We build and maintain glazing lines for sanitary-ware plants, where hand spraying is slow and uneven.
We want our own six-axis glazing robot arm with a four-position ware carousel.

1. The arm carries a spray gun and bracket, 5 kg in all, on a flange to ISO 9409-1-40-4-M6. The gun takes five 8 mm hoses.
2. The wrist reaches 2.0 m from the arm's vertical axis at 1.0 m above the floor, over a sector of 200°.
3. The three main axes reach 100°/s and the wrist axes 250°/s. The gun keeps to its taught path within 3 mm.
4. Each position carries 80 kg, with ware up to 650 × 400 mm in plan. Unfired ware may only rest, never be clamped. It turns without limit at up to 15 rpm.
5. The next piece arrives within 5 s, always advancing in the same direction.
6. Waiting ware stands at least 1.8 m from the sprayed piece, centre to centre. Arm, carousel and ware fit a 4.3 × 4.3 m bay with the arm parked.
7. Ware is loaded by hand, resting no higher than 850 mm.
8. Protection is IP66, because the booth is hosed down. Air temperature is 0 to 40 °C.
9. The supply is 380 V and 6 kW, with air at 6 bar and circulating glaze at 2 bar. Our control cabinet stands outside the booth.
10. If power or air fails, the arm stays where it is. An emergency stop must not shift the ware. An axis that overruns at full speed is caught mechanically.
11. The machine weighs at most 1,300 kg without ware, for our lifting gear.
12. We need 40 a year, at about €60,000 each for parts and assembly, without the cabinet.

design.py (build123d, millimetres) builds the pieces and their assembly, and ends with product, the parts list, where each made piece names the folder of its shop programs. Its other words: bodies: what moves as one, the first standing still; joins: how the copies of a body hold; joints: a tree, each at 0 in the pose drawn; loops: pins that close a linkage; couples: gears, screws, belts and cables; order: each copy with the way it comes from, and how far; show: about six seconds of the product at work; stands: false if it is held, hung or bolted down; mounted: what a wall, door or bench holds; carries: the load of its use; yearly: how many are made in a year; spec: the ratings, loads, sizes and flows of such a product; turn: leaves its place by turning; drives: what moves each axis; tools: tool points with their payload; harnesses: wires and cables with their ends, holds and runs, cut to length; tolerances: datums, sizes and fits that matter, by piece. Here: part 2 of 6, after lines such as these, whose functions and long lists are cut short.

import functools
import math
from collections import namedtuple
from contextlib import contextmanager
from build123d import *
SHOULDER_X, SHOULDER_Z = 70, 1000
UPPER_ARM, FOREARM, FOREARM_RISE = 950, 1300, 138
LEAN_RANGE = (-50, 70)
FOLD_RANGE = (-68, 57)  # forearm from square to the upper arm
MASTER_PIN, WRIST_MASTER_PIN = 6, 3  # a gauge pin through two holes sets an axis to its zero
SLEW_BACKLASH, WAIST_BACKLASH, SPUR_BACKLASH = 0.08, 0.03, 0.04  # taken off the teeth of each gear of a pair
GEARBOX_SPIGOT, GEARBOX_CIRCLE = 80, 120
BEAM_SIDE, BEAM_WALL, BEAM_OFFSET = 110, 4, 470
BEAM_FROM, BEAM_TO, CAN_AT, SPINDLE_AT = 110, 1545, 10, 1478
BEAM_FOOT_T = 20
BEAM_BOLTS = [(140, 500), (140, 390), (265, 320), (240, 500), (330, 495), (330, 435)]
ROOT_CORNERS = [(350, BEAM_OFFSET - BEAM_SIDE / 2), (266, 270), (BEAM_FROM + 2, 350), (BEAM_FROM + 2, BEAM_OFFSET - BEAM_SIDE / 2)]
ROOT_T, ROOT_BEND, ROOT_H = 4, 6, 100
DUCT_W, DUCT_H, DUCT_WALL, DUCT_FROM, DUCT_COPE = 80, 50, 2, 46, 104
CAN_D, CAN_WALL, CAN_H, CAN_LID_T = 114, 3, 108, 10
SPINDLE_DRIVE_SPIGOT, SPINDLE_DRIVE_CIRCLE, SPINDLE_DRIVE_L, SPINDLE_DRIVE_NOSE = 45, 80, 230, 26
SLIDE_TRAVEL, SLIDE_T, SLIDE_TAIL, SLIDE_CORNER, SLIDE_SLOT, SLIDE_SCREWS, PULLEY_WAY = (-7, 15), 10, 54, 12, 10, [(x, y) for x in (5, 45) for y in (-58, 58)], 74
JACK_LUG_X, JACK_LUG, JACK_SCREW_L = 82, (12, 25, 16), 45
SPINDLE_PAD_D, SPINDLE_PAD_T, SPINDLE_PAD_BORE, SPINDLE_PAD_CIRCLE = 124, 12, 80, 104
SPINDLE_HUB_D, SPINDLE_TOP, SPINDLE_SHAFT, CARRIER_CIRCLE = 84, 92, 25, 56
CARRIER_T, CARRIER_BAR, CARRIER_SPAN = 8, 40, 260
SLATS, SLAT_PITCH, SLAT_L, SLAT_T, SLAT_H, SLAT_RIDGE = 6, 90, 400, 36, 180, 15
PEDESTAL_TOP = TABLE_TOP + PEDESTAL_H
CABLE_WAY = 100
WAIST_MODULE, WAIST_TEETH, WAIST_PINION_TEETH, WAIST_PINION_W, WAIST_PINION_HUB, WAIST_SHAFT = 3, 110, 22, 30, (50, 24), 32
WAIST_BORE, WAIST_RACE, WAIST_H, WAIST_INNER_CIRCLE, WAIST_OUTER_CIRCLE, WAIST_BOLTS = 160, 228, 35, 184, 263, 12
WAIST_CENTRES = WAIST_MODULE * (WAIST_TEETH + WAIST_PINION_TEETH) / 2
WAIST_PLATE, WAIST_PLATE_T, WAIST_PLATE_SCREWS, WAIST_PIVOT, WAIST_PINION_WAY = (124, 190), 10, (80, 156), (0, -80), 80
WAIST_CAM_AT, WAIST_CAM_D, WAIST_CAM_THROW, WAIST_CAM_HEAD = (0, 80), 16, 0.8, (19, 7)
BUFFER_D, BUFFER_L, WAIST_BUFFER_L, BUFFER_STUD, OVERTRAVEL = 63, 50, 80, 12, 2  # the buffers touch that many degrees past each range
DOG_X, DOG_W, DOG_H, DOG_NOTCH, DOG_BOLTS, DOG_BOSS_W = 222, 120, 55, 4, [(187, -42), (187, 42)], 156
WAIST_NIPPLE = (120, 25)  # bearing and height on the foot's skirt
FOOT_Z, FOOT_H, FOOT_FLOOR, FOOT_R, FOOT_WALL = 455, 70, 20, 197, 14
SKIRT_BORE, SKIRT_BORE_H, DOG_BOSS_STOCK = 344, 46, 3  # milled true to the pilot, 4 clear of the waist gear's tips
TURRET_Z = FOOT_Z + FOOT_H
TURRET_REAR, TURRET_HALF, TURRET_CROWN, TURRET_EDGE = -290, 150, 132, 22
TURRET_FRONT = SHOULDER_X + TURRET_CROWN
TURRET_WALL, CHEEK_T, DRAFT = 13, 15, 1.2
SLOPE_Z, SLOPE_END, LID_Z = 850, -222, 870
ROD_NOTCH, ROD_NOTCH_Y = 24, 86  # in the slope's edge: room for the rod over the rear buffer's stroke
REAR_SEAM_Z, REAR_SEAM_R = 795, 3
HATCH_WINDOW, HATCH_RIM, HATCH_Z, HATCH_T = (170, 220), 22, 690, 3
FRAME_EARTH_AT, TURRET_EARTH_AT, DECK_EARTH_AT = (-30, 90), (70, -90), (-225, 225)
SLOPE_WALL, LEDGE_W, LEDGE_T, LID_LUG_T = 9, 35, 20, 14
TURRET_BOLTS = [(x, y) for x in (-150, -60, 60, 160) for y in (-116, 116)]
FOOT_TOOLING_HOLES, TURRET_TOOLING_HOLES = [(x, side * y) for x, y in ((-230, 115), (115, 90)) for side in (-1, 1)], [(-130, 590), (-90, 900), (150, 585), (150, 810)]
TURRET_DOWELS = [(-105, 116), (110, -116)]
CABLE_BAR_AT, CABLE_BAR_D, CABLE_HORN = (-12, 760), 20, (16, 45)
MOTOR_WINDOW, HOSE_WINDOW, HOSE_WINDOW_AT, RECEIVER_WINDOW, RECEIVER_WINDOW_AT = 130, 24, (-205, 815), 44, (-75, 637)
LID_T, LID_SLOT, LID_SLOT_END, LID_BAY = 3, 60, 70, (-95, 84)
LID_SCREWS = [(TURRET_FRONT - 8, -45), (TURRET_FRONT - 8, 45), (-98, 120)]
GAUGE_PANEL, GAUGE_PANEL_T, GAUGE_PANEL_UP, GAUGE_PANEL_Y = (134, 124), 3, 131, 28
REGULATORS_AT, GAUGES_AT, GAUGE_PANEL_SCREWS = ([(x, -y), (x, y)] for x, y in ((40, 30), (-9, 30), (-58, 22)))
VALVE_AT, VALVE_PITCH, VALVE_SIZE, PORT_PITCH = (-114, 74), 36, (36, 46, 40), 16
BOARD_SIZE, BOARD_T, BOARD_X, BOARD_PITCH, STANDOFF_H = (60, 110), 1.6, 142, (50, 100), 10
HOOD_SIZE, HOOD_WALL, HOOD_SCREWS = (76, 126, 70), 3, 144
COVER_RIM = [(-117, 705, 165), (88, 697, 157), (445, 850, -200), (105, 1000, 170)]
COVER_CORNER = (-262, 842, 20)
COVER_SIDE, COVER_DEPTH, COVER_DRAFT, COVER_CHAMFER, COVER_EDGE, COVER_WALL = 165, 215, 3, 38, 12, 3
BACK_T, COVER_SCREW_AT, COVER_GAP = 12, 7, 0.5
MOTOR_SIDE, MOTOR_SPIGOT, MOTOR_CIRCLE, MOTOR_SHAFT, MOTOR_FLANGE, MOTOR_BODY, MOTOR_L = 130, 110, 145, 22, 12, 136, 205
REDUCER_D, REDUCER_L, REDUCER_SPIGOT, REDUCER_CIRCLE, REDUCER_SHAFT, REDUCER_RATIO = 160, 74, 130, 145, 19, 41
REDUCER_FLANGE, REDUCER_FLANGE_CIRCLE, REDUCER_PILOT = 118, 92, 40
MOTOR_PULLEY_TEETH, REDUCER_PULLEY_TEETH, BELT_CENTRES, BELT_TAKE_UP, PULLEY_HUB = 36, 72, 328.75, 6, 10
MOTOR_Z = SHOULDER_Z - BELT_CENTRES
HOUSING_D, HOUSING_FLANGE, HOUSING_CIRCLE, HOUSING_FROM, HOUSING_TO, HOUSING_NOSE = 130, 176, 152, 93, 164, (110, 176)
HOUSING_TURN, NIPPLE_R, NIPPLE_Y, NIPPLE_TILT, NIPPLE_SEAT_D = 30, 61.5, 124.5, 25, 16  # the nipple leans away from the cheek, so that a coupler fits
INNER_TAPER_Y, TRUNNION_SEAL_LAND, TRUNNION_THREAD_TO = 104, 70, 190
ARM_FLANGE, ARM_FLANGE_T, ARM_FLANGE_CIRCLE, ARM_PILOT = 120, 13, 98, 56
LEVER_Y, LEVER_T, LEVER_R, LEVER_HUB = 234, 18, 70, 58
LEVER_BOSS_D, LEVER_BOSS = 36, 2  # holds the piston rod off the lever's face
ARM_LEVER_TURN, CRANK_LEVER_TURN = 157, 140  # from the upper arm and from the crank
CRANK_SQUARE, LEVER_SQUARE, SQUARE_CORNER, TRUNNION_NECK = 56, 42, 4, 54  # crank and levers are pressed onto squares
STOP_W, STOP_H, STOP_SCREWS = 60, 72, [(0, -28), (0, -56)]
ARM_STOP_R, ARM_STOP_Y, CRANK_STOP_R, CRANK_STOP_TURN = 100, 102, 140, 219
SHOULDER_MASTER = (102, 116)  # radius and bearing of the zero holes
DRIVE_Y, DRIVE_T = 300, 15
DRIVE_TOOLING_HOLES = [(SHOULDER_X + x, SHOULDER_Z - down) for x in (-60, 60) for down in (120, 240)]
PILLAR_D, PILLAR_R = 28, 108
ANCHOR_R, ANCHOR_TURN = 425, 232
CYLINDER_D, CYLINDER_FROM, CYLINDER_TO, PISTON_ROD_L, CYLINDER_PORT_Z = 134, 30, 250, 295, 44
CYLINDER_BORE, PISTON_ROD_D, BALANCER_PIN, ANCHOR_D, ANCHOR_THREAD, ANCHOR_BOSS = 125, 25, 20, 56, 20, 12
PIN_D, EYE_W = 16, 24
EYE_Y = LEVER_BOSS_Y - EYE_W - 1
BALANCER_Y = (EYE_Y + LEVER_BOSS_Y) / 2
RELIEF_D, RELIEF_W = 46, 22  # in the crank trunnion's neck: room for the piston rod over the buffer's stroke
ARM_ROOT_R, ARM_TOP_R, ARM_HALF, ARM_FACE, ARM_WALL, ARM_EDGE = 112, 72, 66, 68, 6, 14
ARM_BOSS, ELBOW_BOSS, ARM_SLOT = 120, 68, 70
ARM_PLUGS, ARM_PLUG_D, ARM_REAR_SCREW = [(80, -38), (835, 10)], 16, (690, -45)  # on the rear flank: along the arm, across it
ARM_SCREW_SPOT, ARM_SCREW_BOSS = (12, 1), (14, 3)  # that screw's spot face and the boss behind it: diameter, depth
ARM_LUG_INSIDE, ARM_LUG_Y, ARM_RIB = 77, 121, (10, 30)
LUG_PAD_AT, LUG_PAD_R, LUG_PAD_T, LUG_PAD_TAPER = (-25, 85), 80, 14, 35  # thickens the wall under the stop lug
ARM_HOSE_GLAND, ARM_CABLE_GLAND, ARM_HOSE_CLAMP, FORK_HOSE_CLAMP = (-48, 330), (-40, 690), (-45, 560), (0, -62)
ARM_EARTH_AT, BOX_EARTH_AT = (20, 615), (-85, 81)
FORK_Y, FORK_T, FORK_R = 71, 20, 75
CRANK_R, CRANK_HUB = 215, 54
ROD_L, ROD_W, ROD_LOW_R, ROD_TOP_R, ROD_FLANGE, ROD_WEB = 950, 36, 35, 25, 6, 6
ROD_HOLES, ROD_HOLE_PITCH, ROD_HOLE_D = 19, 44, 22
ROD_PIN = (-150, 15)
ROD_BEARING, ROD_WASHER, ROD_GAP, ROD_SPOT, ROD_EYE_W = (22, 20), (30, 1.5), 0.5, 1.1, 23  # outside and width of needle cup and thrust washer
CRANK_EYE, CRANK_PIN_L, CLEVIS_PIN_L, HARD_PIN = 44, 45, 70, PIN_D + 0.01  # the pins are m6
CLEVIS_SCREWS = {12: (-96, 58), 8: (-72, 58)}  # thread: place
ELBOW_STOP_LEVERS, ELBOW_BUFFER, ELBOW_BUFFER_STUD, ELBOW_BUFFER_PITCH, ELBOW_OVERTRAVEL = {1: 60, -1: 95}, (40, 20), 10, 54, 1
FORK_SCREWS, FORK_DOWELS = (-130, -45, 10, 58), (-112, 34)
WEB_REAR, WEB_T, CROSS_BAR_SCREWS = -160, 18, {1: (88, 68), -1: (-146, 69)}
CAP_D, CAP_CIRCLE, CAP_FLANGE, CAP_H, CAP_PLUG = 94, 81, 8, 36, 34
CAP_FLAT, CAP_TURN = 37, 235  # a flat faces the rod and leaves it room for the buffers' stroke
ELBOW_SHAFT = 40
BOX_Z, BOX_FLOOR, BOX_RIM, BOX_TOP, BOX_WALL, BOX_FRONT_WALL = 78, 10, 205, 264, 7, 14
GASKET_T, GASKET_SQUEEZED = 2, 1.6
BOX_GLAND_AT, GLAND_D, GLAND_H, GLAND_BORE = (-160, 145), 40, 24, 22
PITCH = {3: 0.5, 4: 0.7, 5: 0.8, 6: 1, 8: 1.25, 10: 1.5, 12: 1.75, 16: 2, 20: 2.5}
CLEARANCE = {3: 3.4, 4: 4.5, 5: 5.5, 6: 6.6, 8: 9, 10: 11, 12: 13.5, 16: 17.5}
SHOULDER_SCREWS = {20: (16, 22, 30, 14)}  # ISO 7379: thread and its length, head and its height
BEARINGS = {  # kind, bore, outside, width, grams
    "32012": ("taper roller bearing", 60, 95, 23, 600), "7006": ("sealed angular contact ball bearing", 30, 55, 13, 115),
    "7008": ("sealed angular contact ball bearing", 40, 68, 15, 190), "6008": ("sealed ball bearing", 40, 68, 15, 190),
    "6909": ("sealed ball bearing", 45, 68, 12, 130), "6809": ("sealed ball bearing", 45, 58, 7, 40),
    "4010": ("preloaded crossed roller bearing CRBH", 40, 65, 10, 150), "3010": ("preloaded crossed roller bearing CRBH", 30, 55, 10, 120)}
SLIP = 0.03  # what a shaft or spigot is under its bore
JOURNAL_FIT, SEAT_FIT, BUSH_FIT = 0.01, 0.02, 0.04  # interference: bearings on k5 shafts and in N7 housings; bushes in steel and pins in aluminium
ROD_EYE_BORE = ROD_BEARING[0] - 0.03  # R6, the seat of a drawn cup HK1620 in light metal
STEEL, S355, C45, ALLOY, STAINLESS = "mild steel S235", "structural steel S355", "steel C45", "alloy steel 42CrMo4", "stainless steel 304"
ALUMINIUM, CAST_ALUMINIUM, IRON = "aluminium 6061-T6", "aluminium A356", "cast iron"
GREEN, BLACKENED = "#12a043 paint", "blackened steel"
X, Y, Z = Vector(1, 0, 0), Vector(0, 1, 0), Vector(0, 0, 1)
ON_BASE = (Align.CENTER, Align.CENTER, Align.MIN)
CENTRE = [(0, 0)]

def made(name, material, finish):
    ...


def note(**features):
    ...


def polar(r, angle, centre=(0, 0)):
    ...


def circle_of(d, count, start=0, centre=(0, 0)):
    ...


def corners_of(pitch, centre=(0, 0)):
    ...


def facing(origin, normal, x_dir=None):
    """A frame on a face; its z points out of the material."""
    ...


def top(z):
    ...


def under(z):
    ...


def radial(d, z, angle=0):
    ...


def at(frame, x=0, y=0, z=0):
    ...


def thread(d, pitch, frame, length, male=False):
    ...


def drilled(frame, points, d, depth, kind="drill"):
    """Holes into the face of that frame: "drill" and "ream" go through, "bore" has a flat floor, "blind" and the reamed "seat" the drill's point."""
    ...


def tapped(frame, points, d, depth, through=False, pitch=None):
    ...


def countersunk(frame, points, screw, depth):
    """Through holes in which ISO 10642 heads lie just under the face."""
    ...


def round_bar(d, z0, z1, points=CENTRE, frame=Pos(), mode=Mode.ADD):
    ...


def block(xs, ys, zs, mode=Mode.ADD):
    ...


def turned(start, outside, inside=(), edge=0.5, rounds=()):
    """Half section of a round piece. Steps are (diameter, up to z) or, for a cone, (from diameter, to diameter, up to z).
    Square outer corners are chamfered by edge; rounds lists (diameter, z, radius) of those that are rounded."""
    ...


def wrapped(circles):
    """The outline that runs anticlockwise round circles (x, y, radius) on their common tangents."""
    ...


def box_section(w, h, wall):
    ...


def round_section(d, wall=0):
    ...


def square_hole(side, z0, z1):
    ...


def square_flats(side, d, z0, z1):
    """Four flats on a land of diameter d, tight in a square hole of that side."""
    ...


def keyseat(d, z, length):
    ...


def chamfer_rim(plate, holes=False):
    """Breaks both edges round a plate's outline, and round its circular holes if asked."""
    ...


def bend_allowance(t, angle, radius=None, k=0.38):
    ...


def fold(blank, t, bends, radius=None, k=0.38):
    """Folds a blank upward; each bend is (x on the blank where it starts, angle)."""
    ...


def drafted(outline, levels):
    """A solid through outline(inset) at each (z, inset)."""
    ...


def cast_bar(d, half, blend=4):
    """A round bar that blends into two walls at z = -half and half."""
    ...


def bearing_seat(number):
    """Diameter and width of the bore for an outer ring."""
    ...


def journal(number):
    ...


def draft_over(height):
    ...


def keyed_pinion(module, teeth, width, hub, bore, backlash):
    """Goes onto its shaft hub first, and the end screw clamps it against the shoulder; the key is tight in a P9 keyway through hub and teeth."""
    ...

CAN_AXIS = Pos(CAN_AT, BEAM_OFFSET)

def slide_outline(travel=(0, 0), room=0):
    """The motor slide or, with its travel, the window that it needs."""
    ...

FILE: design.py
@made("Beam foot", STEEL, GREEN)
def make_beam_foot():
    outer = BEAM_OFFSET + BEAM_SIDE / 2
    with BuildPart() as foot:
        with BuildSketch():
            add(wrapped([(*p, 10) for p in (ROOT_CORNERS[1], ROOT_CORNERS[0], (ROOT_CORNERS[0][0], outer))] + [(CAN_AT, BEAM_OFFSET, CAN_D / 2 + 18)]))
            add(CAN_AXIS * wrapped([(x, 0, PULLEY_WAY / 2) for x in (0, SLIDE_TRAVEL[1])]), mode=Mode.SUBTRACT)  # the drive comes up with its pulley on
        extrude(amount=BEAM_FOOT_T)
        chamfer_rim(foot)
        tapped(top(BEAM_FOOT_T), BEAM_BOLTS, 12, BEAM_FOOT_T, True)
        tapped(CAN_AXIS * under(0), SLIDE_SCREWS, 8, 13)
    return foot.part


@made("Motor slide", STEEL, "zinc steel")
def make_motor_slide():
    with BuildPart() as slide:
        with BuildSketch():
            add(slide_outline())
            with Locations([(x - sum(SLIDE_TRAVEL) / 2, y) for x, y in SLIDE_SCREWS]):
                SlotCenterToCenter(SLIDE_TRAVEL[1] - SLIDE_TRAVEL[0], SLIDE_SLOT, mode=Mode.SUBTRACT)
            Circle(SPINDLE_DRIVE_SPIGOT / 2 + 0.25, mode=Mode.SUBTRACT)
        extrude(amount=SLIDE_T)
        countersunk(top(SLIDE_T), circle_of(SPINDLE_DRIVE_CIRCLE, 4, 45), 8, SLIDE_T)
    return slide.part


@made("Jack lug", STEEL, GREEN)
def make_jack_lug():  # its screw pushes the slide back against the belt's pull
    length, width, height = JACK_LUG
    with BuildPart() as lug:
        Box(width, height, length, align=ON_BASE)
        note(stock={"type": "rect", "w": width, "h": height})
        tapped(top(length), CENTRE, 8, length, True)
    return lug.part


@made("Carousel beam", STEEL, GREEN)
def make_carousel_beam():
    with BuildPart() as beam:
        extrude(Plane.YZ * box_section(BEAM_SIDE, BEAM_SIDE, BEAM_WALL), BEAM_TO - BEAM_FROM)
        drilled(top(BEAM_SIDE / 2), [(SPINDLE_AT - BEAM_FROM, 0)], SPINDLE_PAD_BORE, BEAM_WALL)
    return beam.part


@made("Root wall", STEEL, GREEN)
def make_root_wall():
    runs = [Vector(b) - Vector(a) for a, b in zip(ROOT_CORNERS, ROOT_CORNERS[1:])]
    angles = [a.get_angle(b) for a, b in zip(runs, runs[1:])]
    setbacks = [(ROOT_BEND + ROOT_T) * math.tan(math.radians(a / 2)) for a in angles]
    first = runs[0].length - setbacks[0]
    second = first + bend_allowance(ROOT_T, angles[0], ROOT_BEND, 0.43) + runs[1].length - sum(setbacks)
    end = second + bend_allowance(ROOT_T, angles[1], ROOT_BEND, 0.43) + runs[2].length - setbacks[1]
    start = ROOT_T * abs(runs[0].X / runs[0].Y)  # its inner edge meets the beam
    with BuildPart() as wall:
        with BuildSketch(mode=Mode.PRIVATE) as blank:
            with Locations((start, 0)):
                Rectangle(end - start, ROOT_H, align=Align.MIN)
        fold(blank.sketch, ROOT_T, list(zip((first, second), angles)), ROOT_BEND, 0.43)
    return wall.part


@made("Root top", STEEL, GREEN)
def make_root_top():
    with BuildPart() as plate:
        with BuildSketch() as outline:
            Polygon(*ROOT_CORNERS[::-1], align=None)
            fillet(outline.vertices().sort_by(Axis.Y)[:2], ROOT_BEND + ROOT_T)
            with Locations(BEAM_BOLTS[2]):  # vent
                Circle(2.5, mode=Mode.SUBTRACT)
        extrude(amount=ROOT_T)
    return plate.part


@made("Beam tail", STEEL, GREEN)
def make_beam_tail():
    with BuildPart() as plate:
        with BuildSketch():
            RectangleRounded(BEAM_SIDE - BEAM_WALL, BEAM_SIDE - BEAM_WALL, 6)
            RectangleRounded(DUCT_W - 2 * DUCT_WALL, DUCT_H - 2 * DUCT_WALL, DUCT_WALL, mode=Mode.SUBTRACT)
        extrude(amount=ROOT_T)
    return plate.part


@made("Belt duct", STEEL, GREEN)
def make_belt_duct():
    with BuildPart() as duct:
        extrude(box_section(DUCT_W, DUCT_H, DUCT_WALL), BEAM_FROM - ROOT_T - DUCT_FROM)
        round_bar(DUCT_COPE, -DUCT_H, DUCT_H, frame=facing((0, 0, CAN_AT - DUCT_FROM), Y), mode=Mode.SUBTRACT)  # lets the pulley rise in the can
    return duct.part


@made("Drive can", STEEL, GREEN)
def make_drive_can():
    with BuildPart() as can:
        extrude(round_section(CAN_D, CAN_WALL), CAN_H)
        with BuildSketch(Plane.YZ) as window:
            with Locations((0, BEAM_SIDE / 2)):
                RectangleRounded(DUCT_W + 1.2, DUCT_H + 1.2, 5.5)
        extrude(amount=CAN_D, mode=Mode.SUBTRACT)
        note(window=window.sketch)
        for turn in (90, 270):
            drilled(radial(CAN_D, CAN_H - 7, turn), CENTRE, CLEARANCE[5], CAN_WALL + 1)
    return can.part


@made("Can lid", ALUMINIUM, GREEN)
def make_can_lid():
    plug = CAN_D - 2 * CAN_WALL - 0.4
    with BuildPart() as lid:
        revolve(turned(-14, [(plug, 0), (CAN_D + 4, CAN_LID_T)], rounds=[(CAN_D + 4, CAN_LID_T, 5)]), Axis.Z)
        for turn in (90, 270):
            tapped(radial(plug, -7, turn), CENTRE, 5, 11)
    return lid.part


@made("Spindle pad", STEEL, GREEN)
def make_spindle_pad():
    with BuildPart() as pad:
        Cylinder(SPINDLE_PAD_D / 2, SPINDLE_PAD_T, align=ON_BASE)
        Hole(SPINDLE_PAD_BORE / 2)
        tapped(top(SPINDLE_PAD_T), circle_of(SPINDLE_PAD_CIRCLE, 4, 45), 8, SPINDLE_PAD_T, True)
    return pad.part


SPINDLE_SEAL_LAND, SPINDLE_MASTER_AT = 40, (35, 0)
SPINDLE_BEARINGS = (2, 55)  # where each starts above the beam
SPINDLE_SEAL = SPINDLE_BEARINGS[1] + BEARINGS["7006"][3]
SPINDLE_KEY = (SPINDLE_SHAFT, -50, 36)


@made("Spindle housing", S355, GREEN)
def make_spindle_housing():
    seat, width = bearing_seat("7006")
    low, high = SPINDLE_BEARINGS
    with BuildPart() as housing:
        revolve(turned(low, [(SPINDLE_PAD_BORE - 0.5, SPINDLE_PAD_T), (SPINDLE_PAD_D, SPINDLE_PAD_T + 10), (SPINDLE_HUB_D, SPINDLE_SEAL + 8)],
                       [(seat, low + width), (seat - 6, high), (seat, SPINDLE_SEAL + 8)]), Axis.Z)
        drilled(under(SPINDLE_PAD_T), circle_of(SPINDLE_PAD_CIRCLE, 4, 45), CLEARANCE[8], 10)
        drilled(top(SPINDLE_SEAL + 8), [SPINDLE_MASTER_AT], MASTER_PIN, 8, "seat")
    return housing.part


@made("Work spindle", "stainless steel 303", "stainless steel")
def make_work_spindle():
    with BuildPart() as spindle:
        revolve(turned(-74, [(SPINDLE_SHAFT - SLIP, -9), (journal("7006"), SPINDLE_SEAL), (SPINDLE_SEAL_LAND, SPINDLE_SEAL + 9), (SPINDLE_HUB_D, SPINDLE_TOP), (29.6, SPINDLE_TOP + 6)]), Axis.Z)
        thread(30, 1.5, under(-9), 13, male=True)
        keyseat(*SPINDLE_KEY)
        tapped(top(SPINDLE_TOP), circle_of(CARRIER_CIRCLE, 4, 45), 8, SPINDLE_TOP - SPINDLE_SEAL - 9, True)
        drilled(top(SPINDLE_TOP), [SPINDLE_MASTER_AT], MASTER_PIN, SPINDLE_TOP - SPINDLE_SEAL - 9, "ream")
    return spindle.part


SLAT_ROWS = [(k - (SLATS - 1) / 2) * SLAT_PITCH for k in range(SLATS)]
SLAT_SCREWS = [(side * CARRIER_SPAN / 2, y) for y in SLAT_ROWS for side in (-1, 1)]


@made("Slat carrier", STAINLESS, "stainless steel")
def make_slat_carrier():
    with BuildPart() as carrier:
        with BuildSketch() as outline:
            Rectangle(CARRIER_SPAN, 130)
            with GridLocations(CARRIER_SPAN, 0, 2, 1):
                Rectangle(CARRIER_BAR, (SLATS - 1) * SLAT_PITCH + SLAT_T)
            fillet(outline.vertices(), 12)
            Circle(15, mode=Mode.SUBTRACT)
            with Locations(SLAT_SCREWS + circle_of(CARRIER_CIRCLE, 4, 45) + [SPINDLE_MASTER_AT]):
                Circle(CLEARANCE[8] / 2, mode=Mode.SUBTRACT)
        extrude(amount=CARRIER_T)
    return carrier.part


@made("Support slat", "PP", "#d9a3ad plastic")
def make_support_slat():
    half = [(SLAT_T / 2, 0), (SLAT_T / 2, SLAT_H - SLAT_RIDGE), (3, SLAT_H)]
    outline = half + [(-y, z) for y, z in half[::-1]]
    with BuildPart() as slat:
        with BuildSketch(Plane.YZ):
            Polygon(*outline, align=None)
        extrude(amount=SLAT_L / 2, both=True)
        note(stock={"type": "polygon", "outline": outline})
        tapped(under(0), circle_of(CARRIER_SPAN, 2), 8, 26)
    return slat.part


# ======== Turret
@made("Waist pinion", ALLOY, BLACKENED)
def make_waist_pinion():
    return keyed_pinion(WAIST_MODULE, WAIST_PINION_TEETH, WAIST_PINION_W, WAIST_PINION_HUB, WAIST_SHAFT, WAIST_BACKLASH)


WAIST_CAM_SCREW = (WAIST_CAM_AT[0], WAIST_CAM_AT[1] + WAIST_CAM_THROW)


@made("Waist eccentric", C45, BLACKENED)
def make_waist_eccentric():
    """Turned from above with a 19 spanner while the plate's screws are slack; it moves the pinion 0.4 each way, and its own screw locks it."""
    flats, height = WAIST_CAM_HEAD
    neck, collar = WAIST_PLATE_T + 0.5, flats + 4
    with BuildPart() as cam:
        revolve(turned(0, [(WAIST_CAM_D - 0.1, neck), (collar, neck + height)]), Axis.Z)
        extrude(top(neck) * Face(Wire.make_circle(collar), [hexagon_outline(flats)]), height, dir=Z, mode=Mode.SUBTRACT)
        drilled(top(neck + height), [(0, WAIST_CAM_THROW)], 8.1, neck + height)
    return cam.part


@made("Waist drive plate", STEEL, "zinc steel")
def make_waist_drive_plate():
    face = top(WAIST_PLATE_T)
    with BuildPart() as plate:
        with BuildSketch():
            RectangleRounded(*WAIST_PLATE, 12)
        extrude(amount=WAIST_PLATE_T)
        drilled(face, CENTRE, GEARBOX_SPIGOT, WAIST_PLATE_T, "ream")
        drilled(face, [WAIST_PIVOT], 10, WAIST_PLATE_T, "ream")
        drilled(face, circle_of(GEARBOX_CIRCLE, 4, 45), CLEARANCE[8], WAIST_PLATE_T)
        drilled(face, corners_of(WAIST_PLATE_SCREWS), 12, WAIST_PLATE_T)
        note(blank=plate.faces().sort_by(Axis.Z)[0])
        with BuildSketch() as slot:
            with Locations(WAIST_CAM_SCREW):
                SlotCenterToCenter(2 * WAIST_CAM_THROW + 0.4, WAIST_CAM_D, rotation=90)
        extrude(amount=WAIST_PLATE_T, mode=Mode.SUBTRACT)
        note(slots=slot.sketch)
    return plate.part


def foot_outline(inset, wall=0):
    with BuildSketch(mode=Mode.PRIVATE) as outline:
        with Locations(((TURRET_FRONT + TURRET_REAR) / 2, 0)):
            RectangleRounded(TURRET_FRONT - TURRET_REAR - 2 * (inset + wall), 2 * (TURRET_HALF - inset - wall), TURRET_EDGE - inset - wall)
        Circle(FOOT_R - 1.75 * inset - wall)
    return outline.sketch


FOOT_SEAT = PEDESTAL_TOP + WAIST_H - FOOT_Z
FOOT_BOSS = WAIST_RACE - 10
FOOT_NIPPLE = radial(2 * FOOT_R - 3.5 * draft_over(FOOT_H - WAIST_NIPPLE[1]), WAIST_NIPPLE[1], WAIST_NIPPLE[0]) * Rot(1.75 * DRAFT, 0, 0)


def foot_body(stock=0):
    """The skirted foot as cast, with stock on its faces."""
    ceiling = FOOT_H - FOOT_FLOOR + 2
    with BuildPart(mode=Mode.PRIVATE) as foot:
        add(drafted(foot_outline, [(0, draft_over(FOOT_H)), (FOOT_H + stock, -draft_over(stock))]))
        inner = SKIRT_BORE / 2 - DOG_BOSS_STOCK + 10
        boss = lambda inset: wrapped([(x, side * (DOG_BOSS_W / 2 - 10), 10 - inset) for x, side in ((inner, -1), (TURRET_FRONT, -1), (TURRET_FRONT, 1), (inner, 1))])
        hollow = drafted(lambda wall: foot_outline(draft_over(FOOT_H), wall), [(-1, FOOT_WALL - 1), (ceiling, FOOT_WALL + 1)])  # 11 clear of the waist gear
        add(hollow - drafted(boss, [(-2, 0), (ceiling + 1, -2)]), mode=Mode.SUBTRACT)
        seat = FOOT_SEAT - (stock + 4 if stock else 0)
        with Locations(top(seat)):
            Cone(FOOT_BOSS / 2, FOOT_BOSS / 2 + 1, ceiling - seat, align=ON_BASE)
    return foot.part


@made("Turret foot", IRON, GREEN)
def make_turret_foot():
    with BuildPart() as foot:
        add(foot_body())
        round_bar(WAIST_BORE - 0.1, FOOT_SEAT - 4, FOOT_SEAT)  # pilot in the waist bearing
        drilled(top(FOOT_H), CENTRE, CABLE_WAY, FOOT_H - FOOT_SEAT + 4)
        extrude(Face(Wire.make_circle(SKIRT_BORE / 2), [Wire.make_circle(SKIRT_BORE / 2 - 20)]), SKIRT_BORE_H, dir=Z, mode=Mode.SUBTRACT)
        drive = Pos(-WAIST_CENTRES, 0, FOOT_H)
        drilled(drive, CENTRE, WAIST_PINION_WAY, FOOT_FLOOR - 2)
        drilled(drive, circle_of(GEARBOX_CIRCLE, 4, 45), 16, 10, "bore")  # for the heads of the gearbox's screws
        drilled(drive, [WAIST_PIVOT], 10, FOOT_FLOOR - 2, "ream")
        tapped(drive, corners_of(WAIST_PLATE_SCREWS), 10, FOOT_FLOOR - 2, True)
        tapped(drive, [WAIST_CAM_SCREW], 8, FOOT_FLOOR - 2, True)
        drilled(top(FOOT_H), circle_of(WAIST_INNER_CIRCLE, WAIST_BOLTS), CLEARANCE[10], FOOT_H - FOOT_SEAT)
        drilled(top(FOOT_H), FOOT_TOOLING_HOLES, CLEARANCE[6], FOOT_FLOOR)
        tapped(top(FOOT_H), TURRET_BOLTS, 12, FOOT_FLOOR - 2, True)
        tapped(top(FOOT_H), corners_of(BOARD_PITCH, (BOARD_X, 0)), 3, 8)
        tapped(top(FOOT_H), circle_of(HOOD_SCREWS, 2, 90, (BOARD_X, 0)), 5, 12)
        tapped(top(FOOT_H), circle_of(VALVE_PITCH, 2, 90, VALVE_AT), 5, 12)
        tapped(top(FOOT_H), [TURRET_EARTH_AT], 6, 9)
        drilled(top(FOOT_H), TURRET_DOWELS, 10, FOOT_FLOOR - 2, "ream")
        block((SKIRT_BORE / 2 - 5, TURRET_FRONT), (-DOG_W / 2 - SLIP, DOG_W / 2 + SLIP), (0, DOG_NOTCH), Mode.SUBTRACT)
        tapped(under(DOG_NOTCH), DOG_BOLTS, 16, 30)
        tapped(FOOT_NIPPLE, CENTRE, 6, 2 * FOOT_WALL, True)  # grease for the waist gear
    return foot.part


# The turret is drawn lying on its side: x forward, y up from the floor, z toward the right-hand cover.
SIDE_VIEW = Location(Plane.XZ)
SHOULDER = (SHOULDER_X, SHOULDER_Z)
PILLARS = [polar(PILLAR_R, ANCHOR_TURN + 72 * k, SHOULDER) for k in (1, 2, 3, 4)] + [(SHOULDER_X + side * 95, MOTOR_Z + 25) for side in (-1, 1)]
ANCHOR = polar(ANCHOR_R, ANCHOR_TURN, SHOULDER)
GAUGE_SEAT = facing((*polar(GAUGE_PANEL_UP, 45, (TURRET_REAR, SLOPE_Z)), 0), (*polar(1, 135), -draft_over(1)), (1, 1, 0)) * Pos(0, GAUGE_PANEL_Y)
MASTER_AT = polar(*SHOULDER_MASTER, SHOULDER)
# Seats of the stop blocks on the cheeks' inner faces: the buffer stands on the origin, along y
ARM_STOPS = [Pos(SHOULDER_X + side * ARM_STOP_R, SHOULDER_Z - BUFFER_L, CHEEK_T - TURRET_HALF) for side in (-1, 1)]
CRANK_STOP = Pos(*SHOULDER) * Rot(0, 0, CRANK_STOP_TURN) * Pos(CRANK_STOP_R, CRANK_HUB + BUFFER_L) * under(TURRET_HALF - CHEEK_T)
STOP_SEATS = {-1: ARM_STOPS, 1: [CRANK_STOP]}
HATCH_SEAT = facing((TURRET_FRONT - HATCH_T, HATCH_Z, 0), X, -Z)
HATCH_SCREWS = [(x * (HATCH_WINDOW[0] + HATCH_RIM) / 2, y * HATCH_WINDOW[1] / 2) for x in (-1, 1) for y in (-1, 0, 1)]


def hatch_outline(rim):
    return wrapped([(x * (HATCH_WINDOW[0] / 2 - 10), y * (HATCH_WINDOW[1] / 2 - 10), 10 + rim) for x, y in ((-1, -1), (1, -1), (1, 1), (-1, 1))])


def turret_outline(inset):
    knee, low = 40, TURRET_Z - 40
    knee_z = SLOPE_Z - knee * math.tan(math.pi / 8)
    return wrapped([(x, y, r - inset) for x, y, r in (
        (TURRET_REAR + knee, low, knee), (TURRET_FRONT - knee, low, knee), (*SHOULDER, TURRET_CROWN),
        (*polar(200, 45, (TURRET_REAR + knee, knee_z)), knee), (TURRET_REAR + knee, knee_z, knee))])


@functools.cache
def turret_body():
    """The turret's outside, running on below its foot. The rear edges are well rounded, the others only broken; a seam runs across the back."""
    levels = [(-TURRET_HALF, draft_over(TURRET_HALF)), (0, 0), (TURRET_HALF, draft_over(TURRET_HALF))]
    with BuildPart(mode=Mode.PRIVATE) as body:
        for radius, keep in ((TURRET_EDGE, Keep.BOTTOM), (4, Keep.TOP)):
            plain = drafted(turret_outline, levels)
            rims = plain.edges().filter_by(lambda e: abs(e.center().Z) > TURRET_HALF - 0.1)
            add(plain.fillet(radius, rims).split(Plane.YZ.offset(SLOPE_END + 30), keep))
        add(drafted(lambda inset: Pos(TURRET_REAR + inset - REAR_SEAM_R / 2, REAR_SEAM_Z) * Face(Wire.make_circle(REAR_SEAM_R)), levels), mode=Mode.SUBTRACT)
    return body.part


@functools.cache
def turret_room(past=1):
    """The hollow, open below and above."""
    inner, rear, front = TURRET_HALF - CHEEK_T, TURRET_REAR + TURRET_WALL, TURRET_FRONT - TURRET_WALL - 2
    knee, high = SLOPE_Z + TURRET_WALL - SLOPE_WALL * math.sqrt(2), SHOULDER_Z + TURRET_CROWN + past
    with BuildPart(mode=Mode.PRIVATE) as room:
        with BuildSketch():
            Polygon((rear, TURRET_Z - past), (front, TURRET_Z - past), (front, LID_Z), (TURRET_FRONT + past, LID_Z), (TURRET_FRONT + past, high),
                    (SLOPE_END, high), (SLOPE_END, knee + SLOPE_END - rear), (rear, knee), align=None)
        extrude(amount=inner, both=True)
        fillet(room.edges().filter_by(lambda e: TURRET_Z < e.center().Y < LID_Z + 30 and (e.center().X < SLOPE_END - 1 or e.center().Y < LID_Z - 1)), 8)
        for side in (-1, 1):
            block((rear - 1, front + 1), (TURRET_Z - 4, TURRET_Z + LEDGE_T), sorted((side * (inner - LEDGE_W), side * (inner + 1))), Mode.SUBTRACT)
            add(facing((*ANCHOR, side * (inner + 1)), Z * -side) * Solid.make_cone(ANCHOR_D / 2 + 8, ANCHOR_THREAD, ANCHOR_BOSS + 1), mode=Mode.SUBTRACT)
        extrude(HATCH_SEAT * hatch_outline(0), TURRET_WALL + 1, dir=-X)
        extrude(HATCH_SEAT * hatch_outline(HATCH_RIM + 2), HATCH_T + past, dir=X)
        x, y = LID_SCREWS[2]
        block((x - 12, x + 12), (LID_Z - LID_LUG_T, LID_Z), (-inner - 1, -y + 12), Mode.SUBTRACT)  # lug under the lid
        add(Pos(*CABLE_BAR_AT) * cast_bar(CABLE_BAR_D, inner), mode=Mode.SUBTRACT)
        round_bar(CABLE_HORN[0], 0, CABLE_HORN[1], frame=facing((*CABLE_BAR_AT, 0), -Y), mode=Mode.SUBTRACT)  # the cables are tied to this horn
    return room.part


def rod_notch():
    with BuildPart(mode=Mode.PRIVATE) as notch:
        block((SLOPE_END - ROD_NOTCH, SLOPE_END + ROD_NOTCH), (LID_Z, SHOULDER_Z), (ROD_NOTCH_Y, TURRET_HALF - CHEEK_T))
        fillet(notch.edges().filter_by(Axis.Y), 5)
    return notch.part


@made("Turret", IRON, GREEN)
def make_turret():
    with BuildPart() as turret:
        add(turret_body())
        split(bisect_by=Plane((0, TURRET_Z, 0), z_dir=Y))
        add([turret_room(), rod_notch()], mode=Mode.SUBTRACT)
        for side in (-1, 1):
            cheek = facing((0, 0, side * TURRET_HALF), Z * side)
            on_cheek = lambda points: [(x, side * y) for x, y in points]
            drilled(cheek, on_cheek([SHOULDER]), HOUSING_D, CHEEK_T, "ream")
            drilled(cheek, on_cheek([(SHOULDER_X, MOTOR_Z)]), MOTOR_WINDOW, CHEEK_T)
            drilled(cheek, on_cheek([HOSE_WINDOW_AT]), HOSE_WINDOW, CHEEK_T)
            drilled(cheek, on_cheek([RECEIVER_WINDOW_AT]), RECEIVER_WINDOW, CHEEK_T)
            drilled(cheek, on_cheek([MASTER_AT]), MASTER_PIN, CHEEK_T, "ream")
            drilled(cheek, on_cheek([at(seat, *p)[:2] for seat in STOP_SEATS[side] for p in STOP_SCREWS]), CLEARANCE[16], CHEEK_T)
            drilled(cheek, on_cheek(TURRET_TOOLING_HOLES), CLEARANCE[6], CHEEK_T)
            tapped(cheek, on_cheek(circle_of(HOUSING_CIRCLE, 6, HOUSING_TURN + 30, SHOULDER)), 10, CHEEK_T, True)
            tapped(cheek, on_cheek(PILLARS), 12, CHEEK_T, True)
            tapped(cheek, on_cheek([ANCHOR]), ANCHOR_THREAD, CHEEK_T + ANCHOR_BOSS, True)
        drilled(facing((0, TURRET_Z, 0), -Y), TURRET_BOLTS, CLEARANCE[12], LEDGE_T)
        drilled(facing((0, TURRET_Z, 0), -Y), [(x, -y) for x, y in TURRET_DOWELS], 10, LEDGE_T, "ream")
        tapped(facing((0, LID_Z, 0), Y), LID_SCREWS[:2], 5, 12)
        tapped(facing((0, LID_Z, 0), Y), LID_SCREWS[2:], 5, LID_LUG_T, True)
        tapped(GAUGE_SEAT, GAUGE_PANEL_SCREWS, 5, SLOPE_WALL, True)
        tapped(HATCH_SEAT, HATCH_SCREWS, 5, TURRET_WALL - 1, True)
    return turret.part


@made("Turret lid", STEEL, GREEN)
def make_turret_lid():
    """Slides in from the front. The crank swings through the notch; cables and air hoses rise through the slot."""
    half, front, rear, notch, slot = TURRET_HALF - CHEEK_T - 2, TURRET_FRONT - 2, SLOPE_END + 2, (SHOULDER_X + 40, BUFFER_D / 2 + 3 - FORK_Y - FORK_T / 2), LID_SLOT / 2
    with BuildPart() as lid:
        with BuildSketch() as outline:
            Polygon((front, -half), (front, half), (rear, half), (rear, LID_BAY[1]), LID_BAY, (LID_BAY[0], slot), (LID_SLOT_END, slot), (LID_SLOT_END, -slot),
                    (rear, -slot), (rear, notch[1]), notch, (notch[0], -half), align=None)
            fillet(outline.vertices(), 8)
            with Locations(LID_SCREWS):
                Circle(CLEARANCE[5] / 2, mode=Mode.SUBTRACT)
        extrude(amount=LID_T)
        chamfer_rim(lid)
    return lid.part


def hatch_sheet(t, window):
    with BuildPart() as sheet:
        with BuildSketch():
            add(hatch_outline(HATCH_RIM))
            if window:
                add(hatch_outline(0), mode=Mode.SUBTRACT)
            with Locations(HATCH_SCREWS):
                Circle(3, mode=Mode.SUBTRACT)
        extrude(amount=t)
    return sheet.part


@made("Turret hatch", STEEL, GREEN)
def make_turret_hatch():
    return hatch_sheet(HATCH_T, False)


@made("Hatch gasket", "rubber NBR", "black rubber")
def make_hatch_gasket():
    return hatch_sheet(GASKET_T, True)


@made("Gauge panel", STEEL, GREEN)
def make_gauge_panel():
    with BuildPart() as panel:
        with BuildSketch():
            RectangleRounded(*GAUGE_PANEL, 6)
            for points, d in ((REGULATORS_AT + GAUGES_AT, 30.5), (GAUGE_PANEL_SCREWS, CLEARANCE[5])):
                with Locations(points):
                    Circle(d / 2, mode=Mode.SUBTRACT)
        extrude(amount=GAUGE_PANEL_T)
    return panel.part


def cover_outline(inset):
    x, z, r = COVER_CORNER
    return wrapped([(cx, cz, radius - inset) for cx, cz, radius in COVER_RIM] + [(x + inset, z - inset * math.tan(math.pi / 8), r)])


def cover_inset(depth):
    return depth * math.tan(math.radians(COVER_DRAFT))


def cover_screw_seats(side):
    """Frames on the cover's rim, in the middle of its four longest runs; the rim is at z = 0 and the cover rises toward side."""
    outline = cover_outline(cover_inset(COVER_SCREW_AT))
    seats = []
    for run in outline.edges().sort_by(SortBy.LENGTH)[-4:]:
        middle, along = run.position_at(0.5), run.tangent_at(0.5)
        out = along.cross(Z) * math.copysign(1, along.cross(Z).dot(middle - outline.center()))
        seats.append(facing(middle + Z * side * COVER_SCREW_AT, out + Z * side * cover_inset(1), along))
    return seats


@functools.cache
def cover_body(side, wall=0, below=0):
    """The cover's outside or, with its wall, its inside."""
    levels = [(-below, wall - cover_inset(below)), (COVER_SIDE - 0.3 * wall, wall + cover_inset(COVER_SIDE - 0.3 * wall)), (COVER_DEPTH - wall, COVER_CHAMFER + 0.57 * wall)]
    plain = drafted(cover_outline, [(side * z, inset) for z, inset in levels])
    return plain.fillet(COVER_EDGE - wall, plain.edges().filter_by(lambda e: e.bounding_box().size.Z < 0.1 and abs(e.center().Z) > COVER_SIDE / 2))


def shoulder_cover(side):
    with BuildPart() as cover:
        add(cover_body(side, below=-COVER_GAP))
        add(cover_body(side, COVER_WALL, 1), mode=Mode.SUBTRACT)
        for seat in cover_screw_seats(side):
            drilled(seat, CENTRE, 6, COVER_WALL + 1)
    return cover.part


@made("Right cover", "ABS", "#17181c plastic")
def make_right_cover():
    return shoulder_cover(1)


@made("Left cover", "ABS", "#17181c plastic")
def make_left_cover():
    return shoulder_cover(-1)


def back_plate(side):
    """Carries the cover; drawn in the cover's frame."""
    with BuildPart() as plate:
        with BuildSketch(Plane.XY.offset(side * BACK_T / 2)):
            add(cover_outline(COVER_WALL + cover_inset(BACK_T) + 0.4))
            for points, d in (([SHOULDER], HOUSING_FLANGE + 4), ([(SHOULDER_X, MOTOR_Z)], MOTOR_WINDOW), ([HOSE_WINDOW_AT], HOSE_WINDOW), (PILLARS, CLEARANCE[12]),
                              ([RECEIVER_WINDOW_AT], RECEIVER_WINDOW), ([MASTER_AT], 2 * MASTER_PIN)):
                with Locations(points):
                    Circle(d / 2, mode=Mode.SUBTRACT)
            for seat in STOP_SEATS[side]:  # room for the heads of the stops' screws
                add(wrapped([(*at(seat, *p)[:2], 14) for p in STOP_SCREWS]), mode=Mode.SUBTRACT)
            swing = [(*polar(CYLINDER_TO - 6, ANCHOR_TURN + 180 + turn, ANCHOR), 20) for turn in (-14, 14)]
            add(wrapped([(*ANCHOR, ANCHOR_D / 2 + 9), *swing]), mode=Mode.SUBTRACT)  # the balancer swings in this window
        extrude(amount=BACK_T / 2, both=True)
        for seat in cover_screw_seats(side):
            tapped(seat * top(-COVER_WALL - 0.65), CENTRE, 5, 12)
    return plate.part

@made("Right back plate", "aluminium 5052-H32", GREEN)
def make_right_back_plate():
    return back_plate(1)


@made("Left back plate", "aluminium 5052-H32", GREEN)
def make_left_back_plate():
    return back_plate(-1)


# ======== Shoulder: z runs outward from the arm's middle plane
TAPER_W = BEARINGS["32012"][3]
NIPPLE_SEAT = Pos(NIPPLE_R, 0, NIPPLE_Y) * Rot(0, 90 + NIPPLE_TILT, 0)


@made("Shoulder bearing housing", S355, BLACKENED)
def make_shoulder_bearing_housing():
    """Sealed at both ends, and greased between its bearings."""
    seat, _ = bearing_seat("32012")
    with BuildPart() as housing:
        revolve(turned(HOUSING_FROM, [(HOUSING_D - 2 * SLIP, TURRET_HALF), (HOUSING_FLANGE, HOUSING_TO), HOUSING_NOSE],
                       [(seat, INNER_TAPER_Y + TAPER_W), (seat - 9, HOUSING_TO - TAPER_W), (seat, HOUSING_NOSE[1])], 1), Axis.Z)
        drilled(top(HOUSING_TO), circle_of(HOUSING_CIRCLE, 6, 30), CLEARANCE[10], HOUSING_TO - TURRET_HALF)
        drilled(NIPPLE_SEAT * top(NIPPLE_SEAT_D / 2), CENTRE, NIPPLE_SEAT_D, NIPPLE_SEAT_D / 2, "bore")
        tapped(NIPPLE_SEAT, CENTRE, 6, 7)
        drilled(NIPPLE_SEAT, CENTRE, 3, 22)
    return housing.part


def trunnion(start, inner_end):
    """Seal land, bearing seat with its lock nut thread, the lever's square and the reducer's pilot."""
    end = LEVER_Y + LEVER_T
    revolve(turned(start, [*inner_end, (TRUNNION_SEAL_LAND, INNER_TAPER_Y), (journal("32012"), TRUNNION_THREAD_TO), (TRUNNION_NECK, end - 0.5), (REDUCER_PILOT - SLIP, end + 6)]), Axis.Z)
    thread(60, 2, top(TRUNNION_THREAD_TO), TRUNNION_THREAD_TO - HOUSING_NOSE[1] + 2, male=True)
    square_flats(LEVER_SQUARE, TRUNNION_NECK, LEVER_Y, end + 5)


def arm_flange_holes(turn=0):
    """Eight screws and two dowels."""
    return circle_of(ARM_FLANGE_CIRCLE, 8, turn + 22.5), circle_of(ARM_FLANGE_CIRCLE, 2, turn)


@made("Arm trunnion", ALLOY, "steel")
def make_arm_trunnion():
    bolts, dowels = arm_flange_holes()
    with BuildPart() as shaft:
        trunnion(ARM_FACE - 12, [(ARM_PILOT - SLIP, ARM_FACE), (ARM_FLANGE, ARM_FACE + ARM_FLANGE_T)])
        drilled(under(ARM_FACE), bolts, CLEARANCE[10], ARM_FLANGE_T)
        drilled(under(ARM_FACE), dowels, 10, ARM_FLANGE_T, "ream")
    return shaft.part


@made("Crank trunnion", ALLOY, "steel")
def make_crank_trunnion():
    _, pilot, _, width, _ = BEARINGS["6008"]
    with BuildPart() as shaft:
        trunnion(ARM_FACE - width + 3, [(pilot - SEAT_FIT, FORK_Y - 1)])  # the pilot floats in the upper arm's bearing
        square_flats(CRANK_SQUARE, TRUNNION_SEAL_LAND, FORK_Y - 6, FORK_Y + FORK_T)
        extrude(top(BALANCER_Y) * Face(Wire.make_circle(TRUNNION_NECK), [Wire.make_circle(RELIEF_D / 2)]), RELIEF_W / 2, both=True, mode=Mode.SUBTRACT)
        note(relief=(RELIEF_D, RELIEF_W, BALANCER_Y))
    return shaft.part


@made("Seal ring", C45, "steel")
def make_seal_ring():
    with BuildPart() as ring:
        revolve(turned(HOUSING_TO, [(TRUNNION_SEAL_LAND, HOUSING_NOSE[1])], [(BEARINGS["32012"][1] + 0.05, HOUSING_NOSE[1])]), Axis.Z)
    return ring.part


@made("Balancer lever", S355, "zinc steel")
def make_balancer_lever():
    """Its hub is the flange that the reducer is bolted to."""
    with BuildPart() as lever:
        extrude(wrapped([(0, 0, LEVER_HUB), (LEVER_R, 0, 20)]), LEVER_T)
        note(blank=lever.faces().sort_by(Axis.Z)[0])
        round_bar(LEVER_BOSS_D, -LEVER_BOSS, 0, [(LEVER_R, 0)])
        square_hole(LEVER_SQUARE, 0, LEVER_T)
        tapped(top(LEVER_T), [(LEVER_R, 0)], SHOULDER_SCREWS[BALANCER_PIN][0], LEVER_T + LEVER_BOSS, True)
        tapped(top(LEVER_T), circle_of(REDUCER_FLANGE_CIRCLE, 8, 22.5), 10, LEVER_T, True)
    return lever.part


CRANK_PIN, CRANK_MASTER, CRANK_TOOLING_HOLE = (polar(r, -CRANK_LEVER_TURN) for r in (CRANK_R, SHOULDER_MASTER[0], 56))


@made("Elbow crank", S355, GREEN)
def make_elbow_crank():
    with BuildPart() as crank:
        extrude(wrapped([(0, 0, CRANK_HUB), (*CRANK_PIN, CRANK_EYE / 2)]), FORK_T)
        square_hole(CRANK_SQUARE, 0, FORK_T)
        drilled(top(FORK_T), [CRANK_PIN], HARD_PIN - SEAT_FIT, FORK_T, "ream")
        tapped(Pos(*CRANK_PIN) * radial(CRANK_EYE, FORK_T / 2, -CRANK_LEVER_TURN), CENTRE, 6, (CRANK_EYE - PIN_D) / 2 + 1, True)
        drilled(top(FORK_T), [CRANK_MASTER], MASTER_PIN, FORK_T, "ream")
        drilled(top(FORK_T), [CRANK_TOOLING_HOLE], CLEARANCE[6], FORK_T)
    return crank.part


def buffer_seat(plane):
    """On a stop block, for a buffer that stands so far from the arm's middle plane."""
    return facing((0, 0, TURRET_HALF - CHEEK_T - plane), Y)


def stop_block(plane):
    with BuildPart() as stop:
        block((-STOP_W / 2, STOP_W / 2), (-STOP_H, 0), (0, buffer_seat(plane).position.Z + BUFFER_D / 2))
        chamfer(stop.edges().filter_by(Axis.Z), 2)
        tapped(under(0), [(x, -y) for x, y in STOP_SCREWS], 16, 24)
        tapped(buffer_seat(plane), CENTRE, 12, BUFFER_STUD + 2)
    return stop.part


@made("Arm stop", S355, GREEN)
def make_arm_stop():
    return stop_block(ARM_STOP_Y)


@made("Crank stop", S355, GREEN)
def make_crank_stop():
    return stop_block(FORK_Y + FORK_T / 2)


def pillar(d, length, stud, stud_length, screw, screw_depth, tommy_bar):
    with BuildPart() as post:
        revolve(turned(-stud_length, [(stud, 0), (d, length)]), Axis.Z)
        thread(stud, PITCH[stud], under(-stud_length), stud_length - 1.6 * PITCH[stud], male=True)
        tapped(top(length), CENTRE, screw, screw_depth)
        drilled(radial(d, tommy_bar + 2), CENTRE, tommy_bar, d)
    return post.part


@made("Drive pillar", "free-cutting steel 11SMnPb30", "zinc steel")
def make_drive_pillar():
    return pillar(PILLAR_D, DRIVE_Y - TURRET_HALF - BACK_T, 12, BACK_T + CHEEK_T, 12, 23, 8)


@made("Balancer anchor", C45, "zinc steel")
def make_balancer_anchor():
    return pillar(ANCHOR_D, EYE_Y - TURRET_HALF, ANCHOR_THREAD, CHEEK_T + ANCHOR_BOSS, SHOULDER_SCREWS[BALANCER_PIN][0], 26, 10)


@made("Drive plate", STEEL, "zinc steel")
def make_drive_plate():
    motor = (SHOULDER_X, MOTOR_Z)
    low = [(SHOULDER_X + side * 52, MOTOR_Z - 55) for side in (-1, 1)]
    with BuildPart() as plate:
        with BuildSketch():
            add(wrapped([(*p, 17) for p in (*low, PILLARS[5], *PILLARS[1:5])]))
            with Locations(motor):  # the motor slides to tension the belt
                SlotCenterToCenter(BELT_TAKE_UP, MOTOR_SPIGOT + 1, rotation=90, mode=Mode.SUBTRACT)
            with Locations(SHOULDER):  # the reducer centres itself on the trunnion
                Circle(REDUCER_SPIGOT / 2 + 0.5, mode=Mode.SUBTRACT)
        extrude(amount=DRIVE_T)
        note(blank=plate.faces().sort_by(Axis.Z)[0])
        with BuildSketch() as slots:
            with Locations(circle_of(MOTOR_CIRCLE, 4, 45, motor)):
                SlotCenterToCenter(BELT_TAKE_UP, CLEARANCE[8], rotation=90)
        extrude(amount=DRIVE_T, mode=Mode.SUBTRACT)
        note(slots=slots.sketch)
        drilled(top(DRIVE_T), circle_of(REDUCER_CIRCLE, 12, 15, SHOULDER), CLEARANCE[8], DRIVE_T)
        drilled(top(DRIVE_T), PILLARS, CLEARANCE[12], DRIVE_T)
        drilled(top(DRIVE_T), DRIVE_TOOLING_HOLES, CLEARANCE[6], DRIVE_T)
    return plate.part


# ======== Upper arm and rod: x forward, y along the arm, z toward the rod
def arm_outline(inset):
    return wrapped([(0, 0, ARM_ROOT_R - inset), (0, UPPER_ARM, ARM_TOP_R - inset)])


@functools.cache
def arm_body(wall=0):
    half = ARM_HALF - wall
    plain = drafted(arm_outline, [(-half, wall + draft_over(half)), (0, wall), (half, wall + draft_over(half))])
    return plain.fillet(ARM_EDGE - wall, plain.edges().filter_by(lambda e: abs(e.center().Z) > half - 0.1))


def arm_flank(side, down):
    """A frame on the front (1) or rear (-1) flank, so far below the elbow; its x runs across the arm."""
    out = Vector(polar(1, 90 - side * math.degrees(math.acos((ARM_ROOT_R - ARM_TOP_R) / UPPER_ARM))))
    return Pos(0, UPPER_ARM) * facing(out * ARM_TOP_R, out, Z) * Pos(0, side * down)


def on_rear_flank(point):
    along, across = point
    return arm_flank(-1, UPPER_ARM - along) * Pos(across, 0, -draft_over(abs(across))) * Rot(0, math.copysign(DRAFT, across), 0)


ARM_SCREW_SKIN = on_rear_flank(ARM_REAR_SCREW)
ARM_SCREW_SEAT = ARM_SCREW_SKIN * top(-ARM_SCREW_SPOT[1])


@functools.cache
def arm_room(past=1):
    """The hollow, with a slot round each end; cables and hoses come in by the lower one."""
    with BuildPart(mode=Mode.PRIVATE) as room:
        add(arm_body(ARM_WALL))
        for r, ends in ((ARM_ROOT_R + past, (-ARM_ROOT_R - past, -22)), (ARM_TOP_R + past, (UPPER_ARM + 8, UPPER_ARM + ARM_TOP_R + past))):
            block((-r, r), ends, (-ARM_SLOT / 2, ARM_SLOT / 2))
        block((-ARM_TOP_R - 8 - past, 0), (UPPER_ARM - 70, UPPER_ARM + 20), (-ARM_SLOT / 2, ARM_SLOT / 2))
        block((-ARM_ROOT_R - past, 0), (-30, 30), (-ARM_SLOT / 2, ARM_SLOT / 2))
        add(Pos(*LUG_PAD_AT, ARM_WALL - ARM_HALF) * Solid.make_cone(LUG_PAD_R + LUG_PAD_TAPER, LUG_PAD_R, LUG_PAD_T), mode=Mode.SUBTRACT)
        for d, y in ((ARM_BOSS, 0), (ELBOW_BOSS, UPPER_ARM)):
            add(Pos(0, y) * cast_bar(d, ARM_HALF - ARM_WALL), mode=Mode.SUBTRACT)
        for side, lever in ELBOW_STOP_LEVERS.items():  # a rib behind each pair of the elbow's buffers
            rib = arm_flank(side, lever) * facing((0, 0, 0), X) * wrapped([(0, -depth, ARM_RIB[0] / 2) for depth in (0, ARM_WALL + ARM_RIB[1] - ARM_RIB[0] / 2)])
            extrude(rib, ARM_HALF, both=True, mode=Mode.SUBTRACT)
        boss, height = ARM_SCREW_BOSS
        add(ARM_SCREW_SKIN * under(1 - ARM_WALL) * Solid.make_cone(boss / 2 + height, boss / 2, height + 1), mode=Mode.SUBTRACT)
    return room.part


def arm_pads(stock=0):
    return [facing((0, y, side * (ARM_HALF - 1)), Z * side) * Solid.make_cone(d / 2 + 1, d / 2, ARM_FACE - ARM_HALF + 1 + stock)
            for y, d in ((0, ARM_BOSS), (UPPER_ARM, ELBOW_BOSS)) for side in (-1, 1)]


def arm_lug():
    """Its two radial flanks meet the shoulder's buffers; its hollow side passes the grease nipple."""
    first, last, outer, r = LEAN_RANGE[1] + OVERTRAVEL, 180 + LEAN_RANGE[0] - OVERTRAVEL, ARM_STOP_R + BUFFER_D / 2, 6
    corners = [at(Rot(0, 0, turn), x, y)[:2] for turn, x, y in ((first, ARM_LUG_INSIDE + r, r), (first, outer - r, r), (last, outer - r, -r), (last, ARM_LUG_INSIDE + r, -r))]
    return drafted(lambda inset: wrapped([(*p, r - inset) for p in corners] + [(0, 0, -ARM_LUG_INSIDE - inset)]), [(1 - ARM_HALF, 0), (-ARM_LUG_Y, draft_over(ARM_LUG_Y - ARM_HALF))])


def on_arm(point):
    """A frame on the upper arm's left side."""
    return Pos(*point) * under(-ARM_HALF)


@made("Upper arm", CAST_ALUMINIUM, GREEN)
def make_upper_arm():
    (seat, width), (bolts, dowels) = bearing_seat("6008"), arm_flange_holes(-90 - ARM_LEVER_TURN)
    with BuildPart() as arm:
        add([arm_body(), *arm_pads(), arm_lug()])
        add(arm_room(), mode=Mode.SUBTRACT)
        drilled(top(ARM_FACE), CENTRE, seat - 6, ARM_FACE, "bore")
        drilled(top(ARM_FACE), CENTRE, seat, width, "bore")
        drilled(under(-ARM_FACE), CENTRE, ARM_PILOT, ARM_FACE)
        tapped(under(-ARM_FACE), bolts, 10, 25)
        drilled(under(-ARM_FACE), dowels, 10, 20, "seat")
        drilled(under(-ARM_LUG_Y), [polar(SHOULDER_MASTER[0], -SHOULDER_MASTER[1])], MASTER_PIN, 12, "seat")
        drilled(top(ARM_FACE), [(0, UPPER_ARM)], ELBOW_SHAFT, 2 * ARM_FACE, "ream")
        for point, size, pitch in ((ARM_HOSE_GLAND, GLAND_D, 1.5), (ARM_CABLE_GLAND, GLAND_D, 1.5), (ARM_HOSE_CLAMP, 5, None), (ARM_EARTH_AT, 6, None)):
            tapped(on_arm(point), CENTRE, size, ARM_WALL, True, pitch)
        for point in ARM_PLUGS:
            tapped(on_rear_flank(point), CENTRE, ARM_PLUG_D, ARM_WALL + 1, True, 1.5)
        drilled(ARM_SCREW_SKIN, CENTRE, *ARM_SCREW_SPOT, "bore")
        tapped(ARM_SCREW_SEAT, CENTRE, 5, ARM_WALL + ARM_SCREW_BOSS[1] - ARM_SCREW_SPOT[1], True)
    return arm.part


@made("Elbow rod", ALUMINIUM, GREEN)
def make_elbow_rod():
    """An I-section with a row of holes in its web."""
    pocket, boss = (ROD_W - ROD_WEB) / 2, PIN_D / 2 + 9
    with BuildPart() as rod:
        extrude(wrapped([(-4, 0, ROD_LOW_R), (ROD_L, 0, ROD_TOP_R)]), ROD_W)
        with BuildSketch(Plane.XY, Plane.XY.offset(ROD_W - pocket)):
            add(wrapped([(-4, 0, ROD_LOW_R - ROD_FLANGE), (ROD_L - 42, 0, ROD_TOP_R - ROD_FLANGE)]))
            Circle(boss, mode=Mode.SUBTRACT)
        extrude(amount=pocket, mode=Mode.SUBTRACT)
        round_bar(2 * boss + 1, ROD_EYE_W, ROD_W, mode=Mode.SUBTRACT)  # the lower pin's end washer lies between the flanges
        round_bar(2 * boss + 1, 0, ROD_SPOT, mode=Mode.SUBTRACT)
        for face in (under(0), top(ROD_W)):  # seats of the thrust washers
            drilled(face, [(ROD_L, 0)], ROD_WASHER[0] + 1, ROD_SPOT, "bore")
        first = (ROD_L - (ROD_HOLES - 1) * ROD_HOLE_PITCH) / 2
        drilled(top(pocket + ROD_WEB), [(first + k * ROD_HOLE_PITCH, 0) for k in range(ROD_HOLES)], ROD_HOLE_D, ROD_WEB)
        drilled(top(ROD_EYE_W), CENTRE, ROD_EYE_BORE, ROD_EYE_W, "ream")
        drilled(top(ROD_W), [(ROD_L, 0)], ROD_EYE_BORE, ROD_W, "ream")
    return rod.part


# ======== Elbow
@made("Fork cheek", ALUMINIUM, GREEN)
def make_fork_cheek():
    with BuildPart() as cheek:
        extrude(wrapped([(0, 0, FORK_R), (100, BOX_Z - 5, 5), (-160, BOX_Z - 5, 5), (*ROD_PIN, 30)]), FORK_T)
        drilled(top(FORK_T), CENTRE, bearing_seat("7008")[0], FORK_T, "ream")
        drilled(top(FORK_T), [ROD_PIN], HARD_PIN - BUSH_FIT, FORK_T, "ream")
        tapped(top(FORK_T), [*circle_of(CAP_CIRCLE, 4, CAP_TURN + 45), FORK_HOSE_CLAMP], 5, FORK_T, True)
        for d, point in CLEVIS_SCREWS.items():
            tapped(top(FORK_T), [point], d, FORK_T, True)
        drilled(top(FORK_T), list(CROSS_BAR_SCREWS.values()), CLEARANCE[8], FORK_T)
        tapped(facing((0, BOX_Z, FORK_T / 2), Y), [(x, 0) for x in FORK_SCREWS], 8, 22)
        drilled(facing((0, BOX_Z, FORK_T / 2), Y), [(x, 0) for x in FORK_DOWELS], 8, 12, "seat")
    return cheek.part


def elbow_stop_seat(side):
    """In the fork's frame, under the pair of buffers that meets the upper arm's front (1) or rear (-1) flank."""
    fold = FOLD_RANGE[side > 0] + side * ELBOW_OVERTRAVEL
    return Rot(0, 0, fold) * Pos(0, -UPPER_ARM) * arm_flank(side, ELBOW_STOP_LEVERS[side]) * under(ELBOW_BUFFER[1])


def cross_bar(side, lip=()):
    """Ties the two cheeks together, lies against the housing's sole and carries two buffers."""
    seat = elbow_stop_seat(side)
    low = [*lip, *sorted(tuple(at(seat, 0, edge * (ELBOW_BUFFER[0] / 2 + 1))[:2]) for edge in (-1, 1))]
    extrude(Face(Wire.make_polygon([(low[0][0], BOX_Z), *low, (low[-1][0], BOX_Z)])), FORK_Y, both=True)
    tapped(seat, circle_of(ELBOW_BUFFER_PITCH, 2), 8, ELBOW_BUFFER_STUD + 2)
    for end in (-1, 1):
        tapped(facing((*CROSS_BAR_SCREWS[side], end * FORK_Y), Z * end), CENTRE, 8, 18)


@made("Fork web", ALUMINIUM, GREEN)
def make_fork_web():
    with BuildPart() as web:
        cross_bar(-1, [(WEB_REAR, BOX_Z - WEB_T)])
    return web.part


@made("Fork bridge", ALUMINIUM, GREEN)
def make_fork_bridge():
    with BuildPart() as bridge:
        cross_bar(1)
        drilled(facing((0, BOX_Z, 0), Y), MOTOR_PLATE_BOLTS, 13, 8, "bore")  # for the heads of the motor plate's screws
    return bridge.part
